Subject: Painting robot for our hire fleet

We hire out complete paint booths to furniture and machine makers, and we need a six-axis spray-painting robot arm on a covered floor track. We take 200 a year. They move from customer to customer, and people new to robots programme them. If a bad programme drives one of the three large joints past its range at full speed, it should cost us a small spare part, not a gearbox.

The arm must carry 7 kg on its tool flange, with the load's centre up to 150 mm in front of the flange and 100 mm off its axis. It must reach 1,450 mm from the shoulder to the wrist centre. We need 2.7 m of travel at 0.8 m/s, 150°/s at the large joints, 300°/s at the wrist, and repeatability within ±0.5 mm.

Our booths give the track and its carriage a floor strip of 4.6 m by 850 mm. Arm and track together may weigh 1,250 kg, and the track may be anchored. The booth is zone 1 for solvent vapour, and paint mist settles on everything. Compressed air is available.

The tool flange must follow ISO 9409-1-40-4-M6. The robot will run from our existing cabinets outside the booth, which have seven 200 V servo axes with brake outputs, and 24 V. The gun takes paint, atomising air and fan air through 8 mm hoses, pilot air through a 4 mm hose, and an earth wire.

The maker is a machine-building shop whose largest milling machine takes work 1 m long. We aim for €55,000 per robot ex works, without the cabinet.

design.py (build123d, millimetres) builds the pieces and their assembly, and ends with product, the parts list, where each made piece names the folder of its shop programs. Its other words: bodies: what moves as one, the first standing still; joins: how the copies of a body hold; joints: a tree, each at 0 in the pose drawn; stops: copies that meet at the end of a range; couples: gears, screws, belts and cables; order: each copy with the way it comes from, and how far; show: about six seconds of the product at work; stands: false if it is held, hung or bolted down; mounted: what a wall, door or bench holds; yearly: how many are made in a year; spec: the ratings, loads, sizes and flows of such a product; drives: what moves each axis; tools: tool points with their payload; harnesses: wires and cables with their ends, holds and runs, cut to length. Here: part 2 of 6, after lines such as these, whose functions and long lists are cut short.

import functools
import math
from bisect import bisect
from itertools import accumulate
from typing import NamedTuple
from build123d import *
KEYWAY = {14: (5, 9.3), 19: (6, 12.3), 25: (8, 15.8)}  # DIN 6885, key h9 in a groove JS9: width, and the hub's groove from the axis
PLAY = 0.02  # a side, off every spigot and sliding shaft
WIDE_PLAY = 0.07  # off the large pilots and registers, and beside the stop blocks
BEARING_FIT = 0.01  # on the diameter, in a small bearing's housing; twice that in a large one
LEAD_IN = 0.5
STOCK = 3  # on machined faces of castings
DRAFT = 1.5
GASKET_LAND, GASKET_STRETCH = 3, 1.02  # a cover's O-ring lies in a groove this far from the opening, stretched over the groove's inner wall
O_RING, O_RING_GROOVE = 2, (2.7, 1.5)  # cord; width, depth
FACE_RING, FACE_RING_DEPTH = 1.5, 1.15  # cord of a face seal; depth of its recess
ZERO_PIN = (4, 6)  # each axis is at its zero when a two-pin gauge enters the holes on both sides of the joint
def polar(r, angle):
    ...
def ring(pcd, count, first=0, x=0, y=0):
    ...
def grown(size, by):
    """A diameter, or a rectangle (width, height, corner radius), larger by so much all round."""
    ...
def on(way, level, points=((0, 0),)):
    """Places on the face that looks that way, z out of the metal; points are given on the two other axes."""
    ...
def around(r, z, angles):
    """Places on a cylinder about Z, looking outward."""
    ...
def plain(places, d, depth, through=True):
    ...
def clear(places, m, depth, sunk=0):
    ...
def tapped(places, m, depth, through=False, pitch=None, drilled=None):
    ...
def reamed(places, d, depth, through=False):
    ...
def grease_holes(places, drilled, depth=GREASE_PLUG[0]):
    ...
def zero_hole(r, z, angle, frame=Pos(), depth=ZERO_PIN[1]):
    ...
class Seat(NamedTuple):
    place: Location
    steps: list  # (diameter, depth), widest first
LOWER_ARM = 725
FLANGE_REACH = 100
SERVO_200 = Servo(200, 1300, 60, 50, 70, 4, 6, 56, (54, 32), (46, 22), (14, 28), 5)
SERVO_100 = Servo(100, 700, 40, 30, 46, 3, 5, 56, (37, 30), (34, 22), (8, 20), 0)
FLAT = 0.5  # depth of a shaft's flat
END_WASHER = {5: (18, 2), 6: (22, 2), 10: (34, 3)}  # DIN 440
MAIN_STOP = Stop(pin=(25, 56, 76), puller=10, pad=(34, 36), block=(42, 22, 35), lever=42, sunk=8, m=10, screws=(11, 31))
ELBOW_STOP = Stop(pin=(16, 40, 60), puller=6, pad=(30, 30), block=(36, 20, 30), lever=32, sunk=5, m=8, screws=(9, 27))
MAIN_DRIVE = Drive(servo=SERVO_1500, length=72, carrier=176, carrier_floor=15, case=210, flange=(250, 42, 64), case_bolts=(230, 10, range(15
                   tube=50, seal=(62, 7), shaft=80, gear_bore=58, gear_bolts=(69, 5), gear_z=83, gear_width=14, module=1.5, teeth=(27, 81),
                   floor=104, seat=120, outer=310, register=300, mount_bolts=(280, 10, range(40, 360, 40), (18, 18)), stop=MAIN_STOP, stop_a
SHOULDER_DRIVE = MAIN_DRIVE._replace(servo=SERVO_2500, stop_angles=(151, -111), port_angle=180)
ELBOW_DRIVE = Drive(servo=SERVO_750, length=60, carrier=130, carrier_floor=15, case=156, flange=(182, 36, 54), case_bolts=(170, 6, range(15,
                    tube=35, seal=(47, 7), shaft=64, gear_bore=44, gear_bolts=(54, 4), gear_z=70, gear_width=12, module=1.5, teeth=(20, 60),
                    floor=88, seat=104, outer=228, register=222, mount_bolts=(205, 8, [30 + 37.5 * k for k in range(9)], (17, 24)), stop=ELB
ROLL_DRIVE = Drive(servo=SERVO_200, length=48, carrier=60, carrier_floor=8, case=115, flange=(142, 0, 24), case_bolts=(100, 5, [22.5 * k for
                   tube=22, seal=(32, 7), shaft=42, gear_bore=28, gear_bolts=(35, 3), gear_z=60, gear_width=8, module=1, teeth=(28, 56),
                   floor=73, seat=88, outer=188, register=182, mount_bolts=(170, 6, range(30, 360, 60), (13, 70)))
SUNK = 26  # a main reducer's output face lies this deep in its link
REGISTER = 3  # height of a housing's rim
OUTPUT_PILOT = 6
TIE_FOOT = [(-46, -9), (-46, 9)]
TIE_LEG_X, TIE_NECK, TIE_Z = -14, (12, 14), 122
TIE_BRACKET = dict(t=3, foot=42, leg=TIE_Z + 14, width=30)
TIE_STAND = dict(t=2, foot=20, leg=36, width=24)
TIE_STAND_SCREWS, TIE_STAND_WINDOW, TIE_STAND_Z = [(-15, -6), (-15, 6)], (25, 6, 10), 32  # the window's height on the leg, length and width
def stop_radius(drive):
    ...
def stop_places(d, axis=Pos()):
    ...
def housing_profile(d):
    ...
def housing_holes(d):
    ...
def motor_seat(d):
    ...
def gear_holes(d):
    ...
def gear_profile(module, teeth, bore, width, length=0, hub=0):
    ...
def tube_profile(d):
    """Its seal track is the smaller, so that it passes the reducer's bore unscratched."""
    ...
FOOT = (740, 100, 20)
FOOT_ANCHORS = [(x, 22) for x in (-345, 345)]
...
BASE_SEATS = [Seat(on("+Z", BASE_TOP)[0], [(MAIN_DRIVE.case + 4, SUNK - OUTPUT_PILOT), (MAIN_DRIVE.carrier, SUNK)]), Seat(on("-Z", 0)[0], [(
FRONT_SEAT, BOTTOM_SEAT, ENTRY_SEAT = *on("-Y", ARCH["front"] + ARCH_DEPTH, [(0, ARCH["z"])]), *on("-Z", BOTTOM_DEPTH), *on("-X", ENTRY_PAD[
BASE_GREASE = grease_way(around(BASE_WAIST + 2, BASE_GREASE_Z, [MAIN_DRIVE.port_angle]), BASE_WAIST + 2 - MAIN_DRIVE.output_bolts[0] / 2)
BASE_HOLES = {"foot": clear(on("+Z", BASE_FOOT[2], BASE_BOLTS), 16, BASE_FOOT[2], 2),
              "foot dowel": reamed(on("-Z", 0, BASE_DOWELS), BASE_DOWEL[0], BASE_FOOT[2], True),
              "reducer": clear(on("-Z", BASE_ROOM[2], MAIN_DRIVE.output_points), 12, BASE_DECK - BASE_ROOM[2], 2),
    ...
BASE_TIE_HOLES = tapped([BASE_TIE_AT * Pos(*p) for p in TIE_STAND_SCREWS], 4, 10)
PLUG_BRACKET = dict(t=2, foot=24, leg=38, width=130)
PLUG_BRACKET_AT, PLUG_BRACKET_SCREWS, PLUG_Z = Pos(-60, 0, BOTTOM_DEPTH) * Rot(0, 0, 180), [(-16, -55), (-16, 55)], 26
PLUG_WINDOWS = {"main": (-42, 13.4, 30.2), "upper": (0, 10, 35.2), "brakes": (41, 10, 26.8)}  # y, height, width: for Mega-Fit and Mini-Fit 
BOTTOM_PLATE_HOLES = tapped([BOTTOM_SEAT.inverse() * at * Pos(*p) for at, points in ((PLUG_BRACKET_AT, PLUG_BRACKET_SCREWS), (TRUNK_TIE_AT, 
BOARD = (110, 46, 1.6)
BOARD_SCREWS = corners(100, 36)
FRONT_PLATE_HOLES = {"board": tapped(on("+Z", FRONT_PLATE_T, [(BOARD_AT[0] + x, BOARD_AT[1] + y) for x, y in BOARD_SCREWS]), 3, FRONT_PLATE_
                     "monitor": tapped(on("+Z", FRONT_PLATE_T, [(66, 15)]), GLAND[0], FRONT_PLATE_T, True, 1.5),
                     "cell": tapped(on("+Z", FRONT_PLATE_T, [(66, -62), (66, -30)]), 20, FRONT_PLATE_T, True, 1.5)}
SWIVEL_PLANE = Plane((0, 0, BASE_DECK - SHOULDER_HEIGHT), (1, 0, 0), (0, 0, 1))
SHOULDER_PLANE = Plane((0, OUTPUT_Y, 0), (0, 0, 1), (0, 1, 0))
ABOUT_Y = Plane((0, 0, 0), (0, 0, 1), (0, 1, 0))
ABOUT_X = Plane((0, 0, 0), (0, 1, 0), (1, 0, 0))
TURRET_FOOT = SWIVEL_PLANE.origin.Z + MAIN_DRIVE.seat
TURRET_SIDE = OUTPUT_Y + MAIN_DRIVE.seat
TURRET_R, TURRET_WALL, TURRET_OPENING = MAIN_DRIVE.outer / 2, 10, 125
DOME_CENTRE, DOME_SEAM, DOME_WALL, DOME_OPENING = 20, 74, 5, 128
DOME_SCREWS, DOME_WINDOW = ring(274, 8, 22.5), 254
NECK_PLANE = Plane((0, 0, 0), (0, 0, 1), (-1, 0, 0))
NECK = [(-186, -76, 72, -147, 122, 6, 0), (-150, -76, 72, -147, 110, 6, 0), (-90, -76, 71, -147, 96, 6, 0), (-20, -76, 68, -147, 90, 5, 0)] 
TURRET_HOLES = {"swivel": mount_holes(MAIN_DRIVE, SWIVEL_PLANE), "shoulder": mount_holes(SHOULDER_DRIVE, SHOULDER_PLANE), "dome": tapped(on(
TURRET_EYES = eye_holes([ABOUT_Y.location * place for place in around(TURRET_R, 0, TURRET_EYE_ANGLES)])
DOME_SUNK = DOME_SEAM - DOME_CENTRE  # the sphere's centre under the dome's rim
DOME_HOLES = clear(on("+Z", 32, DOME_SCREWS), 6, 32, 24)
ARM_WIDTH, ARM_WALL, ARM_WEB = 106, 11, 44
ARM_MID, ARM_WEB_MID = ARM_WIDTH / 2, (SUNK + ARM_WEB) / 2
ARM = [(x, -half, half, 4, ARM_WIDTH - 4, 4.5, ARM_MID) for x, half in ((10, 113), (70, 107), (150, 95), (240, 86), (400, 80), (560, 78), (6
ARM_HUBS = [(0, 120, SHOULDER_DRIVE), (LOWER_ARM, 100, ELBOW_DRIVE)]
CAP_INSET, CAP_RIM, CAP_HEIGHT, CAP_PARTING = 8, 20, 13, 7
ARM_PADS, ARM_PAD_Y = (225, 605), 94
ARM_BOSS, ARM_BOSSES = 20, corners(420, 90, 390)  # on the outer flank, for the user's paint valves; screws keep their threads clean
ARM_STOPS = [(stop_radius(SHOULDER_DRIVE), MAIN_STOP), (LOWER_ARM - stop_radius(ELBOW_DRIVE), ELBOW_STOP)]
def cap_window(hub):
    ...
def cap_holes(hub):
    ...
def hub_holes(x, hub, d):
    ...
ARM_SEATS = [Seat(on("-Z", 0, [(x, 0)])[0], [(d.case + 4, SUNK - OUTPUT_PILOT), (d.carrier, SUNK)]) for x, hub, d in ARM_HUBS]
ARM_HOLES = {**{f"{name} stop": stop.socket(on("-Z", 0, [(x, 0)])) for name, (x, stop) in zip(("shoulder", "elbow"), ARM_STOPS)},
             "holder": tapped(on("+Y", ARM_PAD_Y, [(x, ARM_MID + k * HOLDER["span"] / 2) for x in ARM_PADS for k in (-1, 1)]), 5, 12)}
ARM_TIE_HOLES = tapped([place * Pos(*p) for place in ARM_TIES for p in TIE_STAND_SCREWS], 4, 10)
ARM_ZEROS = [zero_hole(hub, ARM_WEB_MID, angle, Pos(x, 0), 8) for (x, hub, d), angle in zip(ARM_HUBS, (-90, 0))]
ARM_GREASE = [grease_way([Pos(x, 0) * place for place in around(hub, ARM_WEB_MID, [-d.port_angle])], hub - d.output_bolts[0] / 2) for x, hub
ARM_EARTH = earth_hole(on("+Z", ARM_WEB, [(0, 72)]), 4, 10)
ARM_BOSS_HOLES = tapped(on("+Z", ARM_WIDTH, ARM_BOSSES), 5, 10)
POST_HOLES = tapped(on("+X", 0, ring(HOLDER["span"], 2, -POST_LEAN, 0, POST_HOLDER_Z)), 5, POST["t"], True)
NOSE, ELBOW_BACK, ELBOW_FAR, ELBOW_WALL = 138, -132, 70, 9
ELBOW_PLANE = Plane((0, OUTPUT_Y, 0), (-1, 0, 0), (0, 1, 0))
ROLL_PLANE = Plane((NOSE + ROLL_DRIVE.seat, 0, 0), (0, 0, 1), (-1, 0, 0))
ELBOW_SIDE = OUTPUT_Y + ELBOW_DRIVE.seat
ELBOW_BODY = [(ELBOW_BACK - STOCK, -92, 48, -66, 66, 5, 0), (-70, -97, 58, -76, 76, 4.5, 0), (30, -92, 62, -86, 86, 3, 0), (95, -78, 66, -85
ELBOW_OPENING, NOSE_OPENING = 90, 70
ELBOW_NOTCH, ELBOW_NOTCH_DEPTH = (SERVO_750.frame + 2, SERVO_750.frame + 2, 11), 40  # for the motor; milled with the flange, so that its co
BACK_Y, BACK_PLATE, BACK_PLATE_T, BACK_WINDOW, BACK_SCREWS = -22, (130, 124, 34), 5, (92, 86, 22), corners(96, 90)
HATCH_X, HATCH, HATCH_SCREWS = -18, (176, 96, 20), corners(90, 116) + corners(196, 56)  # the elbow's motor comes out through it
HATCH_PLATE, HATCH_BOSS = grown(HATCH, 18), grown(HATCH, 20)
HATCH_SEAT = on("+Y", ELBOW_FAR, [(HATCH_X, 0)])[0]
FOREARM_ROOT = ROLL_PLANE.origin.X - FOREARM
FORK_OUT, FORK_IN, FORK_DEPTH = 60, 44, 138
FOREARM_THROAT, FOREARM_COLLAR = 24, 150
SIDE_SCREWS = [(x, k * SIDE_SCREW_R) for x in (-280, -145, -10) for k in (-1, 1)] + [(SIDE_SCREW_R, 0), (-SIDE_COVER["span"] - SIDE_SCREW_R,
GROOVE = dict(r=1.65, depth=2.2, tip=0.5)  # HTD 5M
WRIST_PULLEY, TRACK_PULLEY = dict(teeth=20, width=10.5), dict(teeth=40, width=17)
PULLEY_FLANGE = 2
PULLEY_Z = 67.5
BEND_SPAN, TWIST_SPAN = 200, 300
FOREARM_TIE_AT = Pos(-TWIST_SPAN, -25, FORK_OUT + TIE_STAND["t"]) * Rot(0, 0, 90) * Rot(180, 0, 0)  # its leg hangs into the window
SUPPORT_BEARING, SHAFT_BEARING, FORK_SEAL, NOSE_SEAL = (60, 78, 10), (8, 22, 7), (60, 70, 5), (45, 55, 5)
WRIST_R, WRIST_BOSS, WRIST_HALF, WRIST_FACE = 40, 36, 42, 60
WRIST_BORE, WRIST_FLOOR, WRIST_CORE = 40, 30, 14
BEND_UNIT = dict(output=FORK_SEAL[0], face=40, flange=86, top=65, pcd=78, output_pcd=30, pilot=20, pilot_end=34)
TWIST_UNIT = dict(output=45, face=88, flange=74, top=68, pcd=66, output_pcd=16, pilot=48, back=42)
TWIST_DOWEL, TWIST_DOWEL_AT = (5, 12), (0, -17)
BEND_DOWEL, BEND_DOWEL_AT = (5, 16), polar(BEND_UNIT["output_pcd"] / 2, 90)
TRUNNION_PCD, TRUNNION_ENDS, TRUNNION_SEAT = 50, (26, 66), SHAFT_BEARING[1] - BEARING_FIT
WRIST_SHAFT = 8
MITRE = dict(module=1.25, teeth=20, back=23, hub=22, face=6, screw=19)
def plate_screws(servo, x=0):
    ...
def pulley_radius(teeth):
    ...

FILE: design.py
def pulley_profile(teeth, width, bore):
    r, top = pulley_radius(teeth), width + PULLEY_FLANGE
    return [(r + 2.5, 0, 0.3), (r + 2.5, PULLEY_FLANGE, 0.3), (r, PULLEY_FLANGE), (r, top, 0.3), (bore / 2, top, 0.3), (bore / 2, 0, 0.3)]


def groove_centres(teeth):
    """Of the groove on +x: the centre of its bottom, and of the radius on the next tooth's tip."""
    bottom, tip, apart = pulley_radius(teeth) - GROOVE["depth"] + GROOVE["r"], pulley_radius(teeth) - GROOVE["tip"], GROOVE["r"] + GROOVE["tip"]
    return Vector(bottom, 0), Vector(polar(tip, math.degrees(math.acos((bottom ** 2 + tip ** 2 - apart ** 2) / (2 * bottom * tip)))))


def pulley_hole(teeth, width, bore):
    return tapped(around(pulley_radius(teeth), PULLEY_FLANGE + width / 2, [0]), 4, pulley_radius(teeth) - bore / 2 + 0.6, True)


FOREARM_HOLES = {"roll": tapped(on("-X", FOREARM_ROOT, ROLL_DRIVE.output_points), ROLL_DRIVE.output_bolts[1], 13),
                 "left": tapped(on("+Z", FORK_OUT, SIDE_SCREWS + plate_screws(SERVO_200, -BEND_SPAN)), 4, 9.5),
                 "right": tapped(on("-Z", -FORK_OUT, SIDE_SCREWS + plate_screws(SERVO_100, -TWIST_SPAN)), 4, 9.5),
                 "reducer": tapped(on("+Z", FORK_OUT, ring(BEND_UNIT["pcd"], 6)), 3, 8),
                 "tie": tapped([FOREARM_TIE_AT * place for place in on("-Z", TIE_STAND["t"], TIE_STAND_SCREWS)], 4, 9.5)}
FOREARM_ZEROS = [zero_hole(FOREARM_COLLAR / 2, FOREARM_ROOT + 7, 0, ABOUT_X.location), zero_hole(63, FORK_IN + 6, 90, depth=8)]
BEND_UNIT_HOLES = {"case": clear(on("+Z", BEND_UNIT["top"], ring(BEND_UNIT["pcd"], 6)), 3, BEND_UNIT["top"] - FORK_OUT),
                   "output": tapped(on("-Z", BEND_UNIT["face"], ring(BEND_UNIT["output_pcd"], 6)), 4, 8),
                   "dowel": reamed(on("-Z", BEND_UNIT["face"], [BEND_DOWEL_AT]), BEND_DOWEL[0], BEND_DOWEL[1] / 2)}
TWIST_UNIT_HOLES = {"case": clear(on("+Z", TWIST_UNIT["top"], ring(TWIST_UNIT["pcd"], 6)), 3, TWIST_UNIT["top"] - WRIST_FACE),
                    "output": tapped(on("+Z", TWIST_UNIT["face"], ring(TWIST_UNIT["output_pcd"], 4)), 4, 10),
                    "dowel": reamed(on("+Z", TWIST_UNIT["face"], [TWIST_DOWEL_AT]), TWIST_DOWEL[0], TWIST_DOWEL[1] / 2)}
WRIST_SEATS = [Seat(on("+Z", WRIST_HALF)[0], [(BEND_UNIT["output"] + 1, WRIST_HALF - BEND_UNIT["face"])]),
               Seat(on("-Z", -WRIST_HALF)[0], [(WRIST_BORE, WRIST_HALF + WRIST_FLOOR)]),
               Seat(on("+X", WRIST_FACE)[0], [(TWIST_UNIT["pilot"], WRIST_FACE - TWIST_UNIT["back"] + 1), (32, 50)])]
WRIST_PILOT = Seat(on("+Z", BEND_UNIT["face"])[0], [(BEND_UNIT["pilot"], BEND_UNIT["face"] - WRIST_FLOOR + 1)])  # bored in line with the trunnion's seat
WRIST_HOLES = {"bend": clear(on("+Z", BEND_UNIT["face"], ring(BEND_UNIT["output_pcd"], 6)), 4, BEND_UNIT["face"] - WRIST_FLOOR),
               "dowel": reamed(on("+Z", BEND_UNIT["face"], [BEND_DOWEL_AT]), BEND_DOWEL[0], BEND_UNIT["face"] - WRIST_FLOOR, True),
               "trunnion": tapped(on("-Z", -WRIST_HALF, ring(TRUNNION_PCD, 4, 45)), 4, 12),
               "twist": tapped(on("+X", WRIST_FACE, ring(TWIST_UNIT["pcd"], 6)), 3, 9),
               "grease": grease_holes([ABOUT_X.location * place for place in around(WRIST_R, 22, (0, 180))], 25)}
WRIST_ZEROS = [zero_hole(WRIST_BOSS, 33, 90), zero_hole(WRIST_R, 42, 0, ABOUT_X.location)]
TRUNNION_JOURNAL, TRUNNION_HEAD = SUPPORT_BEARING[0] - 2 * BEARING_FIT, FORK_OUT + 0.5  # g6: it slides in its bearing, as the bend reducer alone locates the wrist along this axis
TRUNNION = [(WRIST_BORE / 2 - PLAY, TRUNNION_ENDS[0], 1), (WRIST_BORE / 2 - PLAY, WRIST_HALF), (TRUNNION_JOURNAL / 2, WRIST_HALF, 1), (TRUNNION_JOURNAL / 2, TRUNNION_HEAD), (32, TRUNNION_HEAD), (32, TRUNNION_ENDS[1], LEAD_IN),
            (TRUNNION_SEAT / 2, TRUNNION_ENDS[1], LEAD_IN), (TRUNNION_SEAT / 2, TRUNNION_ENDS[1] - SHAFT_BEARING[2]), (9.5, TRUNNION_ENDS[1] - SHAFT_BEARING[2]),
            (9.5, TRUNNION_ENDS[0] + SHAFT_BEARING[2]), (TRUNNION_SEAT / 2, TRUNNION_ENDS[0] + SHAFT_BEARING[2]), (TRUNNION_SEAT / 2, TRUNNION_ENDS[0], LEAD_IN)]
TRUNNION_HOLES = clear(on("+Z", TRUNNION_ENDS[1], ring(TRUNNION_PCD, 4, 45)), 4, TRUNNION_ENDS[1] - WRIST_HALF, 4.5)
MITRE_SHAFT_ENDS = (12, 80)
SHIM = (8.1, 12, 1.5)
MITRE_SHAFT = [(WRIST_SHAFT - PLAY, MITRE_SHAFT_ENDS[0], TRUNNION_ENDS[0]), (WRIST_SHAFT + BEARING_FIT / 2, *TRUNNION_ENDS), (WRIST_SHAFT - PLAY, TRUNNION_ENDS[1], MITRE_SHAFT_ENDS[1])]  # diameter, from, to
PULLEY_SCREW_Z = PULLEY_Z + PULLEY_FLANGE + WRIST_PULLEY["width"] / 2
SHAFT_FLAT_LENGTH = 6
MITRE_HOLE = tapped(around(MITRE["hub"] / 2, MITRE["screw"], [0]), 4, 8, True)
NOSE_CAP_TOP = 85
NOSE_CAP = [(WRIST_R, WRIST_FACE + 0.5, LEAD_IN), (WRIST_R, 72), (33, NOSE_CAP_TOP), (NOSE_SEAL[1] / 2, NOSE_CAP_TOP, LEAD_IN), (NOSE_SEAL[1] / 2, TWIST_UNIT["top"], LEAD_IN),
            (TWIST_UNIT["flange"] / 2, TWIST_UNIT["top"]), (TWIST_UNIT["flange"] / 2, WRIST_FACE + 0.5, LEAD_IN)]
NOSE_CAP_HOLES = clear(on("+Z", NOSE_CAP_TOP, ring(TWIST_UNIT["pcd"], 6)), 3, NOSE_CAP_TOP - TWIST_UNIT["top"], 12)
TOOL = dict(d=50, recess=25, pcd=40, floor=92)  # ISO 9409-1-40-4-M6
TOOL_DOWEL = (6, 12)  # a diamond pin: the spigot centres the tool, and the pin only clocks it
TOOL_FLANGE = [(TOOL["d"] / 2 - PLAY, NOSE_CAP_TOP + 1, 0.3), (TOOL["d"] / 2 - PLAY, FLANGE_REACH, LEAD_IN), (TOOL["recess"] / 2, FLANGE_REACH, LEAD_IN), (TOOL["recess"] / 2, TOOL["floor"]), (3.5, TOOL["floor"]),
               (3.5, TWIST_UNIT["face"]), (TWIST_UNIT["output"] / 2, TWIST_UNIT["face"]), (TWIST_UNIT["output"] / 2, NOSE_CAP_TOP + 1, 0.3)]
TOOL_FLANGE_HOLES = {"reducer": clear(on("+Z", TOOL["floor"], ring(TWIST_UNIT["output_pcd"], 4)), 4, TOOL["floor"] - TWIST_UNIT["face"]),
                     "tool": tapped(on("+Z", FLANGE_REACH, ring(TOOL["pcd"], 4, 45)), 6, 8),
                     "dowel": reamed(on("+Z", FLANGE_REACH, [(0, TOOL["pcd"] / 2)]), TOOL_DOWEL[0], TOOL_DOWEL[1] / 2),
                     "drive pin": reamed(on("-Z", TWIST_UNIT["face"], [TWIST_DOWEL_AT]), TWIST_DOWEL[0], TWIST_DOWEL[1] / 2 + 0.5),
                     "zero": zero_hole(TOOL["d"] / 2, 91, 0)}

# ---------------------------------------------------------------- gun
ADAPTOR = dict(root=78, tip=54, length=60, flange=10, pilot=4)
GUN_ADAPTOR = [(ADAPTOR["root"] / 2, -ADAPTOR["pilot"], 1), (ADAPTOR["root"] / 2, 14), (ADAPTOR["tip"] / 2, ADAPTOR["length"]), (0, ADAPTOR["length"]), (0, 0), (TOOL["d"] / 2, 0), (TOOL["d"] / 2, -ADAPTOR["pilot"], LEAD_IN)]
BRACKET = dict(t=15, root=48, depth=30, knee=30, leg=170, angle=40, pad=70)
BRACKET_END = (polar(BRACKET["leg"], BRACKET["angle"])[1], BRACKET["knee"] + polar(BRACKET["leg"], BRACKET["angle"])[0])
BRACKET_SCREWS, BRACKET_DOWELS, GUN_DOWEL = [(-9, 0), (9, 0)], [(-18, 0), (18, 0)], (4, 10)
GUN_PLACE = Pos(BRACKET_END[0], 0, BRACKET_END[1]) * Rot(0, BRACKET["pad"], 0) * Rot(0, 0, 180)  # x toward the work
MANIFOLD = (60, 56, 16)
MANIFOLD_SCREWS, MANIFOLD_DOWELS, GUN_SCREWS = [(-6.5, 0), (3, 0)], [(-13, 0), (9.5, 0)], [(14, -16), (14, 16)]
HOSE_PITCH = 14
HOSE_ROW = [(k - 1.5) * HOSE_PITCH for k in range(4)]
GUN_ADAPTOR_HOLES = {"flange": clear(on("+Z", ADAPTOR["length"], ring(TOOL["pcd"], 4, 45)), 6, ADAPTOR["length"], ADAPTOR["length"] - ADAPTOR["flange"]),
                     "dowel": reamed(on("-Z", 0, [(0, TOOL["pcd"] / 2)]), TOOL_DOWEL[0], TOOL_DOWEL[1] / 2 + 1),
                     "bracket dowel": reamed(on("+Z", ADAPTOR["length"], BRACKET_DOWELS), GUN_DOWEL[0], GUN_DOWEL[1] / 2 + 1),
                     "bracket": clear(on("-Z", 0, BRACKET_SCREWS), 6, ADAPTOR["length"], ADAPTOR["length"] - 12)}
GUN_BRACKET_HOLES = {"adaptor": tapped(on("-Z", 0, BRACKET_SCREWS), 6, 15), "manifold": tapped([GUN_PLACE * Pos(*p) for p in MANIFOLD_SCREWS], 4, 10),
                     "root dowel": reamed(on("-Z", 0, BRACKET_DOWELS), GUN_DOWEL[0], GUN_DOWEL[1] / 2), "pad dowel": reamed([GUN_PLACE * Pos(*p) for p in MANIFOLD_DOWELS], GUN_DOWEL[0], GUN_DOWEL[1] / 2)}
PORT_X, PORT, PORT_RING, PORT_RECESS = -19, 5, (6, FACE_RING), (9, FACE_RING_DEPTH)
GUN_AXIS, NOZZLE = 19, (1.4, 52)  # bore, tip
MANIFOLD_HOLES = {"bracket": clear(on("+Z", MANIFOLD[2], MANIFOLD_SCREWS), 4, MANIFOLD[2], 4.5),
                  "gun": tapped(on("+Z", MANIFOLD[2], GUN_SCREWS), 5, 11),
                  "dowel": reamed(on("-Z", 0, MANIFOLD_DOWELS), GUN_DOWEL[0], GUN_DOWEL[1] / 2 + 1),
                  "port": plain(on("+Z", MANIFOLD[2], [(PORT_X, y) for y in HOSE_ROW]), PORT, MANIFOLD[2] / 2, False)._replace(sink=PORT_RECESS),
                  "hose": tapped(on("-X", -MANIFOLD[0] / 2, [(y, MANIFOLD[2] / 2) for y in HOSE_ROW]), 8, 8, pitch=1, drilled=13),
                  "earth": tapped(on("-Z", 0, [(-4, 19)]), 4, 10)}
GUN_BODY = (52, 54, 36)
GUN_HOLES = clear(on("+Z", GUN_BODY[2], GUN_SCREWS), 5, GUN_BODY[2], 5)
FITTING_LENGTH = 16


# ================================================================ features
def broken(profile):
    """A profile's corners, with the chamfers that a third number above 0 asks for."""
    points = []
    for before, (r, z, *size), after in zip(profile[-1:] + profile[:-1], profile, profile[1:] + profile[:1]):
        if size and size[0] > 0:
            points += [(r + (p[0] - r) * size[0] / math.dist(p[:2], (r, z)), z + (p[1] - z) * size[0] / math.dist(p[:2], (r, z))) for p in (before, after)]
        else:
            points.append((r, z))
    return points


def outline(profile, plane=Plane.XY):
    """A sketch through corners (u, v); a third number is a chamfer there or, below 0, a radius."""
    with BuildSketch(plane, mode=Mode.PRIVATE) as sketch:
        with BuildLine():
            Polyline(*broken(profile), close=True)
        make_face()
        for u, v, *size in profile:
            if size and size[0] < 0:
                fillet(sketch.vertices().sort_by_distance((u, v, 0))[0], -size[0])
    return sketch.sketch


def turned(profile, plane=Plane.XY, mode=Mode.ADD):
    """Revolves a profile (r, z) about the plane's z."""
    revolve(outline(profile, Plane(plane.origin, plane.x_dir, -plane.y_dir)), Axis(plane.origin, plane.z_dir), mode=mode)


def rod(d, z0, z1, bore=0, edge=0, plane=Plane.XY, mode=Mode.ADD):
    turned([(d / 2, z0, edge), (d / 2, z1, edge), (bore / 2, z1), (bore / 2, z0)], plane, mode)


def slab(size, z0, z1, at=(0, 0), plane=Plane.XY, taper=0, mode=Mode.ADD):
    """Extrudes a circle, or a rectangle (width, height, corner radius), from z0 to z1; with the full radius it is a slot."""
    with BuildSketch(plane.offset(z0), mode=Mode.PRIVATE) as sketch:
        with Locations(at):
            if not isinstance(size, tuple):
                Circle(size / 2)
            elif math.isclose(2 * size[2], size[1]):
                SlotOverall(*size[:2])
            elif size[2]:
                RectangleRounded(*size)
            else:
                Rectangle(*size[:2])
    extrude(sketch.sketch, z1 - z0, taper=taper, mode=mode)


def hexagon(flats, z0, z1, mode=Mode.ADD):
    with BuildSketch(Plane.XY.offset(z0), mode=Mode.PRIVATE) as sketch:
        RegularPolygon(flats / 2, 6, major_radius=False)
    extrude(sketch.sketch, z1 - z0, mode=mode)


def drill(*patterns):
    cutters = []
    for h in patterns:
        point = 0 if h.through else h.drill / 2 / math.tan(math.radians(h.point / 2))
        mouth = [(h.sink[0] / 2, 0), (h.sink[0] / 2, -h.sink[1]), (h.d / 2, -h.sink[1])] if h.sink[1] else [(h.d / 2, 0)]
        core = [(h.drill / 2, -h.depth), (h.drill / 2, -h.drilled)] if h.drilled > h.depth else []
        with BuildPart(mode=Mode.PRIVATE) as cutter:
            turned([(0, 0), *mouth, (h.d / 2, -h.depth), *core, (0, -h.drilled - point)])
        cutters += [place * cutter.part.solid() for place in h.places]
    add(cutters, mode=Mode.SUBTRACT)


def bore(*seats):
    for seat in seats:
        tops = [0] + [depth for d, depth in seat.steps]
        walls = [p for (d, depth), top in zip(seat.steps, tops) for p in ((d / 2 + LEAD_IN, -top), (d / 2, -top - LEAD_IN), (d / 2, -depth))]
        turned([(0, 0), *walls, (0, -tops[-1])], Plane(seat.place), Mode.SUBTRACT)


def face_off(way, level):
    split(bisect_by=Plane(on(way, level)[0]), keep=Keep.BOTTOM)


def spigot(d, plane):
    """Faces a link for a drive housing, and steps its edge down to the housing's rim."""
    rod(d.outer + 8, d.seat - 2 * STOCK, d.seat, plane=plane, mode=Mode.SUBTRACT)
    r = d.register / 2 - WIDE_PLAY
    turned([(r - LEAD_IN, d.seat), (d.outer / 2 + 4, d.seat), (d.outer / 2 + 4, d.seat + REGISTER + 0.5), (r, d.seat + REGISTER + 0.5), (r, d.seat + LEAD_IN)], plane, Mode.SUBTRACT)


def motor_way(d, plane, depth, size=None):
    """The cored notch through which a drive's motor enters its link."""
    slab(size or (d.servo.frame + 6, d.servo.frame + 6, 12), d.seat - 2 * STOCK, d.seat + depth, (d.offset, 0), plane)


def key(d, z0, z1):
    width, top = KEYWAY[d]
    slab((top - 0.3, width - 2 * PLAY, 0), z0, z1, ((top - 0.3) / 2, 0))


def keyway(d, z0, z1):
    width, top = KEYWAY[d]
    slab((top, width, 0), z0, z1, (top / 2, 0), mode=Mode.SUBTRACT)


def flat(d, z, length=SHAFT_FLAT_LENGTH):
    slab((2, d, 0), z - length / 2, z + length / 2, (d / 2 - FLAT + 1, 0), mode=Mode.SUBTRACT)


def section(x, y0, y1, z0, z1, n, mid, slope):
    """The outline across X at x. n: 2 is an ellipse, 6 nearly square. Both halves lean in from mid by slope, the draft."""
    y, half, edges = (y0 + y1) / 2, (y1 - y0) / 2, []
    for high in (z1 - mid, z0 - mid):
        lean = min(slope * abs(high), 0.6 * half)
        turns = [k * math.pi / 400 for k in range(401)]
        rise = [abs(math.sin(t)) ** (2 / n) if 0 < k < 400 else 0 for k, t in enumerate(turns)]
        fine = [(x, y + (half - lean * r) * math.copysign(abs(math.cos(t)) ** (2 / n), math.cos(t)), mid + high * r) for t, r in zip(turns, rise)]
        run = [0, *accumulate(math.dist(a, b) for a, b in zip(fine, fine[1:]))]
        spots = [(bisect(run, s := run[-1] * k / 12) - 1, s) for k in range(1, 12)]
        between = [Vector(fine[i]) + (Vector(fine[i + 1]) - Vector(fine[i])) * ((s - run[i]) / (run[i + 1] - run[i])) for i, s in spots]
        ways = [Vector(0, -lean, way * high).normalized() * (run[-1] / 12) for way in (1, -1)]
        edges.append(Edge.make_spline([Vector(fine[0]), *between, Vector(fine[-1])], ways, parameters=list(range(13)), scale=False))
    return Wire(edges)


def even(rows):
    """Rows at even steps, on curves that pass through the given ones and never overshoot them."""
    steps = [math.hypot(b[0] - a[0], max(abs(v - u) for u, v in zip(a[1:5], b[1:5]))) for a, b in zip(rows, rows[1:])]
    rates = [[(v - u) / h for u, v in zip(a, b)] for a, b, h in zip(rows, rows[1:], steps)]
    slopes = [rates[0], *([2 * p * q / (p + q) if p * q > 0 else 0 for p, q in zip(a, b)] for a, b in zip(rates, rates[1:])), rates[-1]]
    out, count = [], min(max(round(sum(steps) / 15), 10), 40)
    for i in range(count):
        s, k = i * sum(steps) / (count - 1), 0
        while k < len(steps) - 1 and s > steps[k]:
            s, k = s - steps[k], k + 1
        t, h = s / steps[k], steps[k]
        out.append([(1 + 2 * t) * (1 - t) ** 2 * a + t * (1 - t) ** 2 * h * p + t * t * (3 - 2 * t) * b + t * t * (t - 1) * h * q for a, b, p, q in zip(rows[k], rows[k + 1], slopes[k], slopes[k + 1])])
    return out


def lofted(rows, wall=0, barrel=0, plane=Plane.XY):
    """Lofts a link along X through rows (x, y0, y1, z0, z1, n, mid), or with wall the room in it; barrel rounds the far end about Z."""
    rows = [(x, y0 + wall, y1 - wall, z0 + wall, z1 - wall, n, mid) for x, y0, y1, z0, z1, n, mid in rows]
    if barrel:
        x, y0, y1, z0, z1, n, mid = rows.pop()
        for f in (1, 0.99, 0.97, 0.93, 0.87, 0.8, 0.7, 0.6, 0.5, 0.4, 0.3, 0.2, 0.12):
            high = 1 - (1 - f) ** 4 * 1.3
            rows.append((x - barrel * (1 - math.sqrt(1 - f * f)), y0 * f, y1 * f, z0 * high, z1 * high, n, mid))
    rows = even(rows)
    near = [(rows[max(k - 1, 0)], rows[min(k + 1, len(rows) - 1)]) for k in range(len(rows))]
    steep = [min(math.hypot(1, max(abs(b[1] - a[1]), abs(b[2] - a[2])) / (b[0] - a[0])), 4) for a, b in near]
    add(Solid.make_loft([plane * section(*r, math.tan(math.radians(DRAFT)) * s) for r, s in zip(rows, steep)]))


def involute(module, teeth):
    """The toothed rim of a 20 degree spur gear, with a tooth on +x."""
    pitch, alpha, backlash = module * teeth / 2, math.radians(20), 0.06 * module
    base, root, tip = pitch * math.cos(alpha), pitch - 1.25 * module, pitch + module
    start = max(base, root + 0.4 * module)

    def half(r):
        a = math.acos(base / r)
        return math.degrees((math.pi * module / 2 - backlash) / 2 / pitch + math.tan(alpha) - alpha - math.tan(a) + a)

    blend = math.degrees(0.38 * module / root)
    foot = min(half(start) + blend, 170 / teeth)
    arcs = []
    for k in range(teeth):
        a = k * 360 / teeth
        rising, falling = ([polar(root, a + side * foot), polar(root + 0.3 * (start - root), a + side * (half(start) + 0.35 * blend)),
                            *(polar(r, a + side * half(r)) for r in (start, pitch + 0.1 * module, tip))] for side in (-1, 1))
        points = [*rising, polar(tip, a), *falling[::-1], polar(root, a + 180 / teeth), polar(root, a + 360 / teeth - foot)]
        arcs += [Edge.make_three_point_arc(*points[i:i + 3]) for i in range(0, 12, 2)]
    return Face(Wire(arcs), [Wire.make_circle(root - 0.5)])


def plate(size, t, screws, m=5):
    slab(size, 0, t)
    drill(clear(on("+Z", t, screws), m, t))


def gasket_groove(window, place):
    """Round an opening and inside its cover's screws, which clamp metal on metal."""
    width, depth = O_RING_GROOVE
    with BuildPart(mode=Mode.PRIVATE) as groove:
        slab(grown(window, GASKET_LAND + width), -depth, 0)
        slab(grown(window, GASKET_LAND), -depth, 0, mode=Mode.SUBTRACT)
    add(place * groove.part.solid(), mode=Mode.SUBTRACT)


def angle(t, foot, leg, width, upstand=0):
    """A bent angle: the foot lies on z = 0 toward -x, the leg's outside on x = 0; an upstand at the foot's end makes it a Z."""
    toe = [(-foot, t, -2 * t), (-foot, -upstand), (t - foot, -upstand), (t - foot, 0, -t)] if upstand else [(-foot, t), (-foot, 0)]
    extrude(outline([(0, 0, -2 * t), (0, leg), (-t, leg), (-t, t, -t), *toe], Plane.XZ), width / 2, both=True)


def channel(t, width, lip, length):
    """A bent channel along Y, its back on z = 0."""
    w = width / 2
    extrude(outline([(-w, lip), (-w, 0, -2 * t), (w, 0, -2 * t), (w, lip), (w - t, lip), (w - t, t, -t), (t - w, t, -t), (t - w, lip)], Plane.XZ), length / 2, both=True)


def lean(height):
    return height * math.tan(math.radians(DRAFT))


# ================================================================ track
def make_foot():
    with BuildPart() as part:
        slab((*FOOT[:2], 10), 0, FOOT[2])
        drill(clear(on("+Z", FOOT[2], FOOT_ANCHORS), 16, FOOT[2]), FOOT_LEVELLERS, FOOT_TROUGH_HOLE, FOOT_EARTH)
    return part.part


def make_beam():
    w, h, wall, r, length = BEAM.values()
    with BuildPart() as part:
        with BuildSketch(Plane.XZ):
            with Locations((0, h / 2)):
                RectangleRounded(w, h, r)
                RectangleRounded(w - 2 * wall, h - 2 * wall, r - wall, mode=Mode.SUBTRACT)
        extrude(amount=length / 2, both=True)
        for middle in (RAIL_X + RAIL[0] / 2 - w / 2, -RACK_X - RACK_BACK + w / 2):
            slab((w, length, 0), BEAM_TOP, h, (middle - BEAM_X, 0), mode=Mode.SUBTRACT)
        drill(*BEAM_HOLES.values())
    return part.part


def make_bulkhead():
    with BuildPart() as part:
        slab((*BULKHEAD, 0), 0, BULKHEAD_T, (0, BULKHEAD_Z))
        slab(BULKHEAD_WINDOW, 0, BULKHEAD_T, (0, BULKHEAD_Z), mode=Mode.SUBTRACT)
        drill(clear(on("+Z", BULKHEAD_T, BULKHEAD_BOLTS), 12, BULKHEAD_T), *BULKHEAD_HOLES.values())
    return part.part


def make_cover_carrier():
    with BuildPart() as part:
        extrude(outline(CARRIER_HALF + [(-x, y) for x, y in CARRIER_HALF[::-1]]), CARRIER_T, dir=(0, 0, 1))
        drill(*CARRIER_HOLES.values())
    return part.part


def make_end_plate():
    with BuildPart() as part:
        slab((*END_PLATE[:2], 12), 0, END_PLATE[2], (0, FOOT[2] + END_PLATE[1] / 2))
        drill(*END_PLATE_HOLES.values())
    return part.part


def make_top_cover():
    with BuildPart() as part:
        channel(COVER_T, COVER_WIDTH, COVER_LIP, COVER_LENGTH)
        drill(clear(on("-Z", 0, COVER_SCREWS), 5, COVER_T))
    return part.part


def make_skirt():
    with BuildPart() as part:
        angle(**SKIRT)
        drill(clear(on("-Z", 0, SKIRT_SCREWS), 5, COVER_T))
    return part.part


def make_rack_cover():
    with BuildPart() as part:
        angle(**RACK_COVER)
        drill(clear(on("-Z", 0, RACK_COVER_HOLES), 5, RACK_COVER["t"]))
    return part.part


def make_rack_skirt():
    depth, length = RACK_SKIRT_NOTCH
    with BuildPart() as part:
        angle(**RACK_SKIRT)
        for k in (-1, 1):
            slab((2 * depth, 2 * length, 0), 0, RACK_SKIRT["leg"], (0, k * COVER_LENGTH / 2), mode=Mode.SUBTRACT)
        drill(RACK_SKIRT_HOLES)
    return part.part


def make_trough():
    with BuildPart() as part:
        channel(**TROUGH)
        drill(clear(on("-Z", 0, TROUGH_HOLES), 5, COVER_T))
    return part.part


def make_shoe():
    with BuildPart() as part:
        slab((*SHOE[:2], 0), 0, SHOE[2])
        drill(*SHOE_HOLES.values())
    return part.part


def make_cheek():
    with BuildPart() as part:
        slab((*CHEEK[:2], 0), 0, CHEEK[2])
        drill(*CHEEK_HOLES.values())
    return part.part

def carriage_holes():
    t = CARRIAGE[2]
    return {"cheek": clear(on("+Z", 0, [(k * CHEEK_X, CARRIAGE_Y + y) for k in (-1, 1) for y in CHEEK_BOLTS]), 10, t, 11)._replace(sink=(17, 11)),
            "base": tapped(on("+Z", 0, BASE_BOLTS), 16, t, True),
            "dowel": reamed(on("+Z", 0, BASE_DOWELS[:1]), BASE_DOWEL[0], BASE_DOWEL_SUNK + 2),
            "diamond pin": reamed(on("+Z", 0, BASE_DOWELS[1:]), BASE_PIN_SHANK[0], BASE_DOWEL_SUNK),
            "cheek dowel": reamed(on("+Z", 0, [(-CHEEK_X, CARRIAGE_Y + y) for y in CHEEK_DOWELS]), CHEEK_DOWEL[0], t, True),
            "drive": tapped([Pos(p.position.X, p.position.Y) for p in DRIVE_PLATE_HOLES["carriage"].places], 8, 14),
            "zero": reamed(on("+Z", 0, [(TRACK_ZERO_X, CARRIAGE_Y - CARRIAGE[1] / 2 + 10)]), *ZERO_PIN)}


def make_carriage_plate():
    with BuildPart() as part:
        slab((*CARRIAGE[:2], 5), -CARRIAGE[2], 0, (0, CARRIAGE_Y))
        drill(*carriage_holes().values())
    return part.part


def make_drive_plate():
    with BuildPart() as part:
        extrude(outline([(*p, -8) for p in DRIVE_PLATE]), DRIVE_PLATE_T, dir=(0, 0, 1))
        bore(DRIVE_PLATE_SEAT)
        drill(*DRIVE_PLATE_HOLES.values())
    return part.part


def make_pinion_guard():
    with BuildPart() as part:
        turned(GUARD_PROFILE)
        face_off("+X", GUARD_FLAT)
        slab((GUARD["d"], GUARD["d"], 0), -GUARD_STEP[1], 0, (GUARD_STEP[0] + GUARD["d"] / 2, 0), mode=Mode.SUBTRACT)
        drill(*GUARD_HOLES.values())
    return part.part


def make_guard_plate():
    with BuildPart() as part:
        plate(GUARD["d"], GUARD["plate"], GUARD_PLATE_SCREWS, 4)
        face_off("+X", GUARD_FLAT)
        slab(END_WASHER[10][0] + 4, 0, GUARD["plate"], mode=Mode.SUBTRACT)
    return part.part


def over_gearbox(slot):
    """The middle of a slot along the belt whose first end is round about the gearbox."""
    return GEARBOX_X + slot[0] / 2 - slot[2], TRACK_MOTOR_Y


def belt_case_casting():
    """Its walls are drawn from the top, its belt pocket and its window from below."""
    top = BELT_CASE_H + STOCK
    with BuildPart() as part:
        slab(grown(CASE_FLANGE, 1), top, -STOCK, (CASE_X, CASE_Y), taper=DRAFT)
        slab(BELT_CASE_NOSE, top, -STOCK, over_gearbox(BELT_CASE_NOSE), taper=DRAFT)
        for x, y in BELT_CASE_SLOTS[1:3]:
            slab(BELT_CASE_LUG, top, -STOCK, (CASE_X, y), taper=DRAFT)
        slab(BELT_ROOM, -STOCK, BELT_ROOM_H, over_gearbox(BELT_ROOM), taper=2, mode=Mode.SUBTRACT)
        slab(BELT_WINDOW, -STOCK, top, over_gearbox(BELT_WINDOW), taper=2, mode=Mode.SUBTRACT)
    return part.part


def make_belt_case():
    with BuildPart() as part:
        add(belt_case_casting())
        face_off("-Z", 0)
        face_off("+Z", BELT_CASE_H)
        for at in BELT_CASE_SLOTS:
            slab(BELT_CASE_SLOT, 0, BELT_CASE_H, at, mode=Mode.SUBTRACT)
        bore(BELT_CASE_SEAT)
        gasket_groove(CASE_WINDOW, CASE_SEAT)
        drill(*BELT_CASE_HOLES.values())
    return part.part


def make_belt_lid():
    with BuildPart() as part:
        slab(BELT_CASE_NOSE, 0, BELT_LID_T, over_gearbox(BELT_CASE_NOSE))
        face_off("+X", BELT_LID_END)
        drill(clear(on("+Z", BELT_LID_T, BELT_LID_SCREWS), 4, BELT_LID_T))
    return part.part


def motor_case_skin():
    with BuildPart() as part:
        slab((CASE["w"], CASE["d"], CASE["r"]), 0, CASE["h"], taper=1)
        fillet(part.edges().group_by(Axis.Z)[-1], 10)
        slab(CASE_FLANGE, -STOCK, CASE["flange"], taper=1)
        slab((28, 44, 5), -STOCK, CASE_PAD_TOP, (CASE_PAD_X + 9, CASE_PAD_Y), taper=1)  # pad of the glands and the purge fittings
    return part.part


def motor_case_room():
    with BuildPart() as part:
        slab(CASE_WINDOW, -2 * STOCK, CASE["h"] - CASE["wall"], taper=1)
        fillet(part.edges().group_by(Axis.Z)[-1], 6)
    return part.part


def make_motor_case():
    with BuildPart() as part:
        add(motor_case_skin())
        add(motor_case_room(), mode=Mode.SUBTRACT)
        face_off("-Z", 0)
        face_off("-X", CASE_PAD_X)
        for at in CASE_SPOTS:
            slab(CASE_SPOT["d"], CASE_GRIP, CASE["flange"] + 1, at, mode=Mode.SUBTRACT)
        drill(*CASE_HOLES.values())
    return part.part


def make_conduit_post():
    with BuildPart() as part:
        angle(**POST)
        drill(clear(on("-Z", 0, POST_SCREWS), 6, POST["t"]), POST_HOLES)
    return part.part


# ================================================================ base
def base_skin():
    w, h, r, front, back, tunnel, _ = ARCH.values()
    with BuildPart() as part:
        extrude(outline([(-w / 2, -STOCK), (w / 2, -STOCK), (w / 2 - lean(h), h, -r), (lean(h) - w / 2, h, -r)], Plane.XZ), 300, both=True)
        extrude(outline([(front - 5.5, -STOCK), (back + lean(h), -STOCK), (back, h + 1), (front - 1.5, h + 1)], Plane.YZ), w, both=True, mode=Mode.INTERSECT)
        extrude(outline([(-118, 0), (118, 0), (118 - lean(tunnel), tunnel, -24), (lean(tunnel) - 118, tunnel, -24)], Plane.XZ), 190, dir=(0, -1, 0))
        slab((BASE_FOOT[0], BASE_FOOT[1], BASE_FOOT[3]), -STOCK, BASE_FOOT[2], taper=DRAFT)
        turned([(0, 0), (BASE_WAIST + 14, 0), (BASE_WAIST + 14, BASE_FOOT[2] - 1), (BASE_WAIST + 3, BASE_FOOT[2] + 8, -12), (BASE_WAIST, BASE_TOP + STOCK), (0, BASE_TOP + STOCK)])
        slab((72, 96, 32), -STOCK, BASE_TOP + STOCK, (0, stop_radius(MAIN_DRIVE) - 14), taper=DRAFT)  # lug of the stop pin
        slab((80, ENTRY_PAD[1], 6), 0, ENTRY_PAD[2], (ENTRY_PAD[0] + 34, 0), taper=DRAFT)
    return part.part


def base_room():
    r, floor, ceiling = BASE_ROOM
    d = MAIN_DRIVE
    with BuildPart() as part:
        turned([(0, -2 * STOCK), (BASE_OPENING / 2, -2 * STOCK), (BASE_OPENING / 2, floor, -4), (r, floor, -8), (r, ceiling, -12), (d.tube / 2, ceiling, -6), (d.tube / 2, BASE_DECK + STOCK),
                (d.carrier / 2 - STOCK, BASE_DECK + STOCK), (d.carrier / 2 - STOCK, BASE_DECK + OUTPUT_PILOT + STOCK), (d.case / 2 - 1, BASE_DECK + OUTPUT_PILOT + STOCK), (d.case / 2 - 1, BASE_TOP + 2 * STOCK), (0, BASE_TOP + 2 * STOCK)])
        slab(ARCH_WINDOW, 7 - ARCH["back"], 230, (0, ARCH["z"]), Plane.XZ)
        slab((176, 92, 18), 184, 200, (0, 89), Plane.XZ)
        slab((204, 104, 14), 126, 190, (0, 84), Plane.XZ)
        slab((150, 66, 12), 60, 130, (0, 67), Plane.XZ)
        slab((176, 70, 10), ENTRY_PAD[0] + 14, -60, (0, 67), Plane.YZ)
        slab(grown(BASE_TIE_PAD, 1), -25, 0, (-TIE_STAND["foot"] / 2, 0), Plane(BASE_TIE_AT), 2, Mode.SUBTRACT)
    return part.part


def make_base():
    with BuildPart() as part:
        add(base_skin())
        add(base_room(), mode=Mode.SUBTRACT)
        face_off("-Z", 0)
        face_off("-Y", ARCH["front"])
        slab((300, 370, 0), BASE_TOP, BASE_TOP + 2 * STOCK, (0, 35), mode=Mode.SUBTRACT)
        slab((ENTRY_PAD[1] + 14, 100, 0), ENTRY_PAD[0] - 10, ENTRY_PAD[0], (0, ENTRY_Z + 14), Plane.YZ, mode=Mode.SUBTRACT)
        slab(ARCH_RECESS, -ARCH["front"] - ARCH_DEPTH, -ARCH["front"], (0, ARCH["z"]), Plane.XZ, mode=Mode.SUBTRACT)
        slab(ENTRY_WINDOW, -15, 0, plane=Plane(ENTRY_SEAT), mode=Mode.SUBTRACT)
        bore(*BASE_SEATS)
        gasket_groove(ARCH_WINDOW, FRONT_SEAT)
        gasket_groove(BASE_OPENING, BOTTOM_SEAT)
        gasket_groove(ENTRY_WINDOW, ENTRY_SEAT)
        drill(*BASE_HOLES.values(), BASE_TIE_HOLES)
        drill(BASE_GREASE)
    return part.part


def make_entry_plate():
    with BuildPart() as part:
        plate(ENTRY_PLATE, ENTRY_PLATE_T, ENTRY_SCREWS)
        drill(*ENTRY_PLATE_HOLES.values())
    return part.part


def make_front_plate():
    with BuildPart() as part:
        plate(FRONT_PLATE, FRONT_PLATE_T, FRONT_SCREWS)
        drill(*FRONT_PLATE_HOLES.values())
    return part.part


def make_bottom_plate():
    with BuildPart() as part:
        plate(*BOTTOM_PLATE, BOTTOM_SCREWS)
        drill(BOTTOM_PLATE_HOLES)
    return part.part


def make_plug_bracket():
    with BuildPart() as part:
        angle(**PLUG_BRACKET)
        for y, height, width in PLUG_WINDOWS.values():
            slab((width, height, 0), -PLUG_BRACKET["t"], 0, (y, PLUG_Z), Plane.YZ, mode=Mode.SUBTRACT)
        drill(clear(on("-Z", 0, PLUG_BRACKET_SCREWS), 4, PLUG_BRACKET["t"]))
    return part.part


def make_battery_board():
    with BuildPart() as part:
        slab((*BOARD[:2], 0), 0, BOARD[2])
        drill(plain(on("+Z", BOARD[2], BOARD_SCREWS), 3.2, BOARD[2]))
    return part.part


# ================================================================ joint drives
def drive_housing(d):
    with BuildPart() as part:
        turned(housing_profile(d))
        bore(motor_seat(d))
        for place in stop_places(d):
            size, middle = d.stop.pocket
            slab(size, 0, d.stop.sunk + 1, middle, Plane(place), mode=Mode.SUBTRACT)
        drill(*housing_holes(d).values())
    return part.part


def stop_block(stop):
    length, width, height = stop.block
    with BuildPart() as part:
        slab((length, width, 0), 0, height, (length / 2, 0))
        drill(stop.holes)
    return part.part


def stop_pin(stop):
    with BuildPart() as part:
        turned(stop.pin_profile)
        drill(stop.puller_hole)
    return part.part


def pinion_sizes(d):
    return dict(module=d.module, teeth=d.teeth[0], bore=d.servo.shaft[0], width=d.gear_width + 2, length=d.pinion_length)


def centre_gear_sizes(d):
    return dict(module=d.module, teeth=d.teeth[1], bore=d.gear_bore, width=d.gear_width)


def gear_body(sizes):
    under_teeth = sizes["module"] * (sizes["teeth"] / 2 - 1.25) - 0.2
    turned([(under_teeth, p[1]) if p[0] > under_teeth else p for p in gear_profile(**sizes)])


def pinion(sizes):
    with BuildPart() as part:
        gear_body(sizes)
        keyway(sizes["bore"], 0, sizes["length"])
        extrude(involute(sizes["module"], sizes["teeth"]), sizes["width"], dir=(0, 0, 1))
    return part.part


def centre_gear(d):
    with BuildPart() as part:
        gear_body(centre_gear_sizes(d))
        drill(gear_holes(d))
        extrude(involute(d.module, d.teeth[1]), d.gear_width, dir=(0, 0, 1))
    return part.part


def cable_tube(d):
    with BuildPart() as part:
        turned(tube_profile(d))
    return part.part


def make_main_drive_housing():
    return drive_housing(MAIN_DRIVE)


def make_shoulder_drive_housing():
    return drive_housing(SHOULDER_DRIVE)


def make_main_stop_block():
    return stop_block(MAIN_STOP)


def make_elbow_stop_block():
    return stop_block(ELBOW_STOP)


def make_main_stop_pin():
    return stop_pin(MAIN_STOP)


def make_elbow_stop_pin():
    return stop_pin(ELBOW_STOP)


def make_elbow_drive_housing():
    return drive_housing(ELBOW_DRIVE)


def make_roll_housing():
    return drive_housing(ROLL_DRIVE)


def make_main_pinion():
    return pinion(pinion_sizes(MAIN_DRIVE))


def make_elbow_pinion():
    return pinion(pinion_sizes(ELBOW_DRIVE))


def make_roll_pinion():
    return pinion(pinion_sizes(ROLL_DRIVE))


def make_track_pinion():
    return pinion(TRACK_PINION)


def make_main_gear():
    return centre_gear(MAIN_DRIVE)


def make_elbow_gear():
    return centre_gear(ELBOW_DRIVE)


def make_roll_gear():
    return centre_gear(ROLL_DRIVE)


def make_main_tube():
    return cable_tube(MAIN_DRIVE)


def make_elbow_tube():
    return cable_tube(ELBOW_DRIVE)


def make_roll_tube():
    return cable_tube(ROLL_DRIVE)


def make_tie_bracket():
    with BuildPart() as part:
        angle(**TIE_BRACKET)
        with Locations(*[(0, k * TIE_BRACKET["width"] / 2, TIE_Z) for k in (-1, 1)]):
            Box(10, TIE_BRACKET["width"] - TIE_NECK[0], TIE_NECK[1], mode=Mode.SUBTRACT)
        drill(clear(on("-Z", 0, [(x - TIE_LEG_X, y) for x, y in TIE_FOOT]), 5, TIE_BRACKET["t"]))
    return part.part


def make_tie_stand():
    z, length, width = TIE_STAND_WINDOW
    with BuildPart() as part:
        angle(**TIE_STAND)
        with Locations((0, 0, z)):
            Box(10, width, length, mode=Mode.SUBTRACT)
        drill(clear(on("-Z", 0, TIE_STAND_SCREWS), 4, TIE_STAND["t"]))
    return part.part


# ================================================================ turret
def ball_end(r, centre, start, end, plane=Plane.XY, mode=Mode.ADD):
    """A barrel from start that runs into a sphere about centre, cut off at end."""
    with BuildSketch(Plane(plane.origin, plane.x_dir, -plane.y_dir), mode=Mode.PRIVATE) as sketch:
        with Locations((0, centre - r)):
            SlotOverall(4 * r, 2 * r, rotation=90)
        with Locations((0, start)):
            Rectangle(2 * r, end - start, align=Align.MIN, mode=Mode.INTERSECT)
    revolve(sketch.sketch, Axis(plane.origin, plane.z_dir), mode=mode)


def turret_skin():
    edge, ridge = TURRET_FOOT + 27, TURRET_FOOT + 27 + lean(TURRET_R)  # the foot's top has its draft from the parting
    with BuildPart() as part:
        rod(2 * TURRET_R, TURRET_FOOT - STOCK, ridge + 1)
        extrude(outline([(-TURRET_R - 5, TURRET_FOOT - 2 * STOCK), (TURRET_R + 5, TURRET_FOOT - 2 * STOCK), (TURRET_R + 5, edge), (0, ridge), (-TURRET_R - 5, edge)], Plane.XZ), TURRET_R + 5, both=True, mode=Mode.INTERSECT)
        fillet(part.edges().filter_by(GeomType.ELLIPSE), 4)
        ball_end(TURRET_R, DOME_CENTRE, TURRET_SIDE - STOCK, DOME_SEAM + STOCK, ABOUT_Y)
        lofted(NECK, plane=NECK_PLANE)
    return part.part


def turret_room():
    r = TURRET_R - TURRET_WALL
    with BuildPart() as part:
        turned([(0, TURRET_SIDE - 2 * STOCK), (TURRET_OPENING, TURRET_SIDE - 2 * STOCK), (TURRET_OPENING, TURRET_SIDE + 24, -4), (r, TURRET_SIDE + 34, -8), (r, DOME_CENTRE + 14, -40),
                (r - 5, DOME_SEAM - 20, -4), (DOME_OPENING, DOME_SEAM - 16, -3), (DOME_OPENING, DOME_SEAM + 2 * STOCK), (0, DOME_SEAM + 2 * STOCK)], ABOUT_Y)
        lofted(NECK, TURRET_WALL - 1, plane=NECK_PLANE)
        turned([(0, TURRET_FOOT - 2 * STOCK), (TURRET_OPENING, TURRET_FOOT - 2 * STOCK), (TURRET_OPENING, TURRET_FOOT + 17, -6), (0, TURRET_FOOT + 17)])
        motor_way(MAIN_DRIVE, SWIVEL_PLANE, 19)
        motor_way(MAIN_DRIVE, SHOULDER_PLANE, 36)
        for place in TURRET_HOLES["shoulder"].places[3:5]:  # bosses of the two lowest screws
            turned([(0, 0), (12, 0), (12, -28, -4), (0, -28)], Plane(place), Mode.SUBTRACT)
        for place in TURRET_HOLES["dome"].places[5:7]:
            turned([(0, 0), (7.5, 0), (7.5, -18, -3), (0, -18)], Plane(place), Mode.SUBTRACT)
        for place in TURRET_EYES.places:
            turned([(0, 0), (17, 0), (12, -35, -4), (0, -35)], Plane(place), Mode.SUBTRACT)
    return part.part


def make_turret():
    with BuildPart() as part:
        add(turret_skin())
        add(turret_room(), mode=Mode.SUBTRACT)
        spigot(MAIN_DRIVE, SWIVEL_PLANE)
        spigot(MAIN_DRIVE, SHOULDER_PLANE)
        rod(2 * TURRET_R, DOME_SEAM, DOME_SEAM + 2 * STOCK, plane=ABOUT_Y, mode=Mode.SUBTRACT)
        drill(*TURRET_HOLES.values(), TURRET_EYES)
    return part.part


def dome_skin():
    with BuildPart() as part:
        ball_end(TURRET_R, -DOME_SUNK, -STOCK, TURRET_R)
    return part.part


def dome_room():
    with BuildPart() as part:
        ball_end(TURRET_R - DOME_WALL, -DOME_SUNK, -2 * STOCK, TURRET_R)
        turned([(0, -2 * STOCK), (DOME_WINDOW / 2, -2 * STOCK), (DOME_WINDOW / 2 - 6, TURRET_R), (0, TURRET_R)], mode=Mode.INTERSECT)
    return part.part


def make_dome():
    with BuildPart() as part:
        add(dome_skin())
        add(dome_room(), mode=Mode.SUBTRACT)
        face_off("-Z", 0)
        gasket_groove(DOME_WINDOW, *on("-Z", 0))
        drill(DOME_HOLES)
    return part.part


# ================================================================ lower arm
def lower_arm_skin():
    with BuildPart() as part:
        lofted(ARM)
        for x, r, d in ARM_HUBS:
            turned([(0, -STOCK), (r - 2, -STOCK, -8), (r, ARM_MID), (r - 2, ARM_WIDTH + STOCK, -8), (0, ARM_WIDTH + STOCK)], Plane((x, 0, 0), (1 if x else -1, 0, 0), (0, 0, 1)))
        for x, stop in ARM_STOPS:
            turned([(0, -STOCK), (stop.pin[0] / 2 + ARM_WALL, -STOCK), (stop.pin[0] / 2 + ARM_WALL + 4, 12), (0, 12)], Plane((x, 0, 0)))
        for x in ARM_PADS:
            for way in (-1, 1):
                slab((30, 36, 3), ARM_MID, ARM_MID + way * 39, (x, ARM_PAD_Y + STOCK - 18), taper=DRAFT)
        for x, y in ARM_BOSSES:
            turned([(0, ARM_WIDTH - ARM_WALL), (ARM_BOSS / 2 + 3, ARM_WIDTH - ARM_WALL), (ARM_BOSS / 2 - 1, ARM_WIDTH + STOCK), (0, ARM_WIDTH + STOCK)], Plane((x, y, 0)))
        for x, r, d in ARM_HUBS:  # the reducer's recess
            step, floor, pilot = SUNK - OUTPUT_PILOT - STOCK, SUNK - STOCK, d.carrier / 2 - STOCK
            turned([(0, -STOCK), (d.case / 2 - 1, -STOCK), (d.case / 2 - 2, step, -3), (pilot, step), (pilot - 0.5, floor, -2), (0, floor)], Plane((x, 0, 0)), Mode.SUBTRACT)
    return part.part


def lower_arm_room():
    top, rim = ARM_WIDTH + 2 * STOCK, ARM_WIDTH - 16
    with BuildPart() as part:
        lofted(ARM, ARM_WALL)
        slab((LOWER_ARM - 226, 300, 0), 0, ARM_WIDTH, (LOWER_ARM / 2 + 13, 0), mode=Mode.INTERSECT)
        for x, r, d in ARM_HUBS:
            opening = cap_window(r) / 2
            turned([(0, ARM_WEB - 11), (d.tube / 2, ARM_WEB - 11), (d.tube / 2, ARM_WEB, -10),
                    (r - 14, ARM_WEB, -6), (r - 14, rim, -6), (opening, rim, -3), (opening, top), (0, top)], Plane((x, 0, 0), (1 if x else -1, 0, 0), (0, 0, 1)))
            slab((96, 40, 10), x, x + (-r - 10 if x else r + 10), (0, ARM_WEB + 22), Plane.YZ)
        for x, stop in ARM_STOPS:
            r, height = stop.pin[0] / 2 + ARM_WALL, stop.pin[1] + 10
            turned([(0, 0), (r + 1, 0), (r - 1, height, -3), (0, height)], Plane((x, 0, 0)), Mode.SUBTRACT)
            slab((ARM_WALL, 2 * stop.pin[1], 4), -150, 150, (x, 0), Plane.XZ, mode=Mode.SUBTRACT)  # a rib ties the pin's boss to both side walls
    return part.part


def make_lower_arm():
    with BuildPart() as part:
        add(lower_arm_skin())
        add(lower_arm_room(), mode=Mode.SUBTRACT)
        face_off("-Z", 0)
        face_off("+Z", ARM_WIDTH)
        with Locations(*[(x, ARM_PAD_Y + 5, ARM_MID) for x in ARM_PADS]):
            Box(40, 10, ARM_WIDTH, mode=Mode.SUBTRACT)
        bore(*ARM_SEATS)
        drill(*ARM_HOLES.values(), ARM_TIE_HOLES, ARM_EARTH, *ARM_ZEROS, *[h for hub in ARM_HUBS for h in hub_holes(*hub).values()])
        drill(*ARM_GREASE, ARM_BOSS_HOLES)
    return part.part


def cap_casting(hub):
    r = hub - CAP_INSET
    with BuildPart() as part:
        turned([(r - CAP_RIM, -STOCK), (r - 0.3, -STOCK), (r, CAP_PARTING), (r - 0.5, CAP_HEIGHT - 1.5, -4.5), (r / 2, CAP_HEIGHT, -600), (0, CAP_HEIGHT), (0, CAP_PARTING - 0.2), (r - CAP_RIM - 3, CAP_PARTING - 0.2, -3)])
    return part.part


def cap(hub):
    with BuildPart() as part:
        add(cap_casting(hub))
        face_off("-Z", 0)
        gasket_groove(cap_window(hub), *on("-Z", 0))
        drill(cap_holes(hub))
    return part.part


def make_shoulder_cap():
    return cap(ARM_HUBS[0][1])


def make_elbow_cap():
    return cap(ARM_HUBS[1][1])


# ================================================================ elbow housing
def hatch_boss(start, end, inset=0):
    """It carries the hatch's seat back past the barrel."""
    length, height, r = grown(HATCH_BOSS, -inset)
    back, z = HATCH_X - length / 2, height / 2
    extrude(outline([(back - lean(z), 0), (back, -z, -r), (0, -z), (0, z), (back, z, -r)], Plane.XZ.offset(-start)), end - start, dir=(0, 1, 0))


def elbow_skin():
    r, nose = ELBOW_DRIVE.outer / 2, ROLL_DRIVE.outer / 2
    with BuildPart() as part:
        turned([(0, ELBOW_SIDE - STOCK), (r, ELBOW_SIDE - STOCK), (r, ELBOW_SIDE + 45, -300), (95, ELBOW_FAR + STOCK), (0, ELBOW_FAR + STOCK)], ABOUT_Y)
        lofted(ELBOW_BODY)
        hatch_boss(BACK_Y, ELBOW_FAR + STOCK)
        turned([(0, NOSE - 36), (nose - 12, NOSE - 36), (nose, NOSE - 28, -8), (nose, NOSE + STOCK), (0, NOSE + STOCK)], ABOUT_X)
    return part.part


def elbow_room():
    with BuildPart() as part:
        lofted(ELBOW_BODY, ELBOW_WALL)
        slab((NOSE - ELBOW_BACK - 38, 170, 0), -100, 100, ((NOSE + ELBOW_BACK) / 2 - 1, 0), mode=Mode.INTERSECT)
        turned([(0, ELBOW_SIDE - 2 * STOCK), (ELBOW_OPENING, ELBOW_SIDE - 2 * STOCK), (ELBOW_OPENING, ELBOW_SIDE + 21, -3), (104, ELBOW_SIDE + 28, -6), (103, ELBOW_SIDE + 55),
                (87, ELBOW_FAR - 16, -5), (0, ELBOW_FAR - 16)], ABOUT_Y)
        slab(HATCH, -60, 2 * STOCK, plane=Plane(HATCH_SEAT))
        rod(2 * NOSE_OPENING, NOSE - 24, NOSE + 2 * STOCK, plane=ABOUT_X)
        slab(BACK_WINDOW, ELBOW_BACK - 2 * STOCK, ELBOW_BACK + 24, (BACK_Y, 0), Plane.YZ)
        motor_way(ELBOW_DRIVE, ELBOW_PLANE, ELBOW_NOTCH_DEPTH - STOCK, grown(ELBOW_NOTCH, -STOCK))
        motor_way(ROLL_DRIVE, ROLL_PLANE, 22)
    return part.part
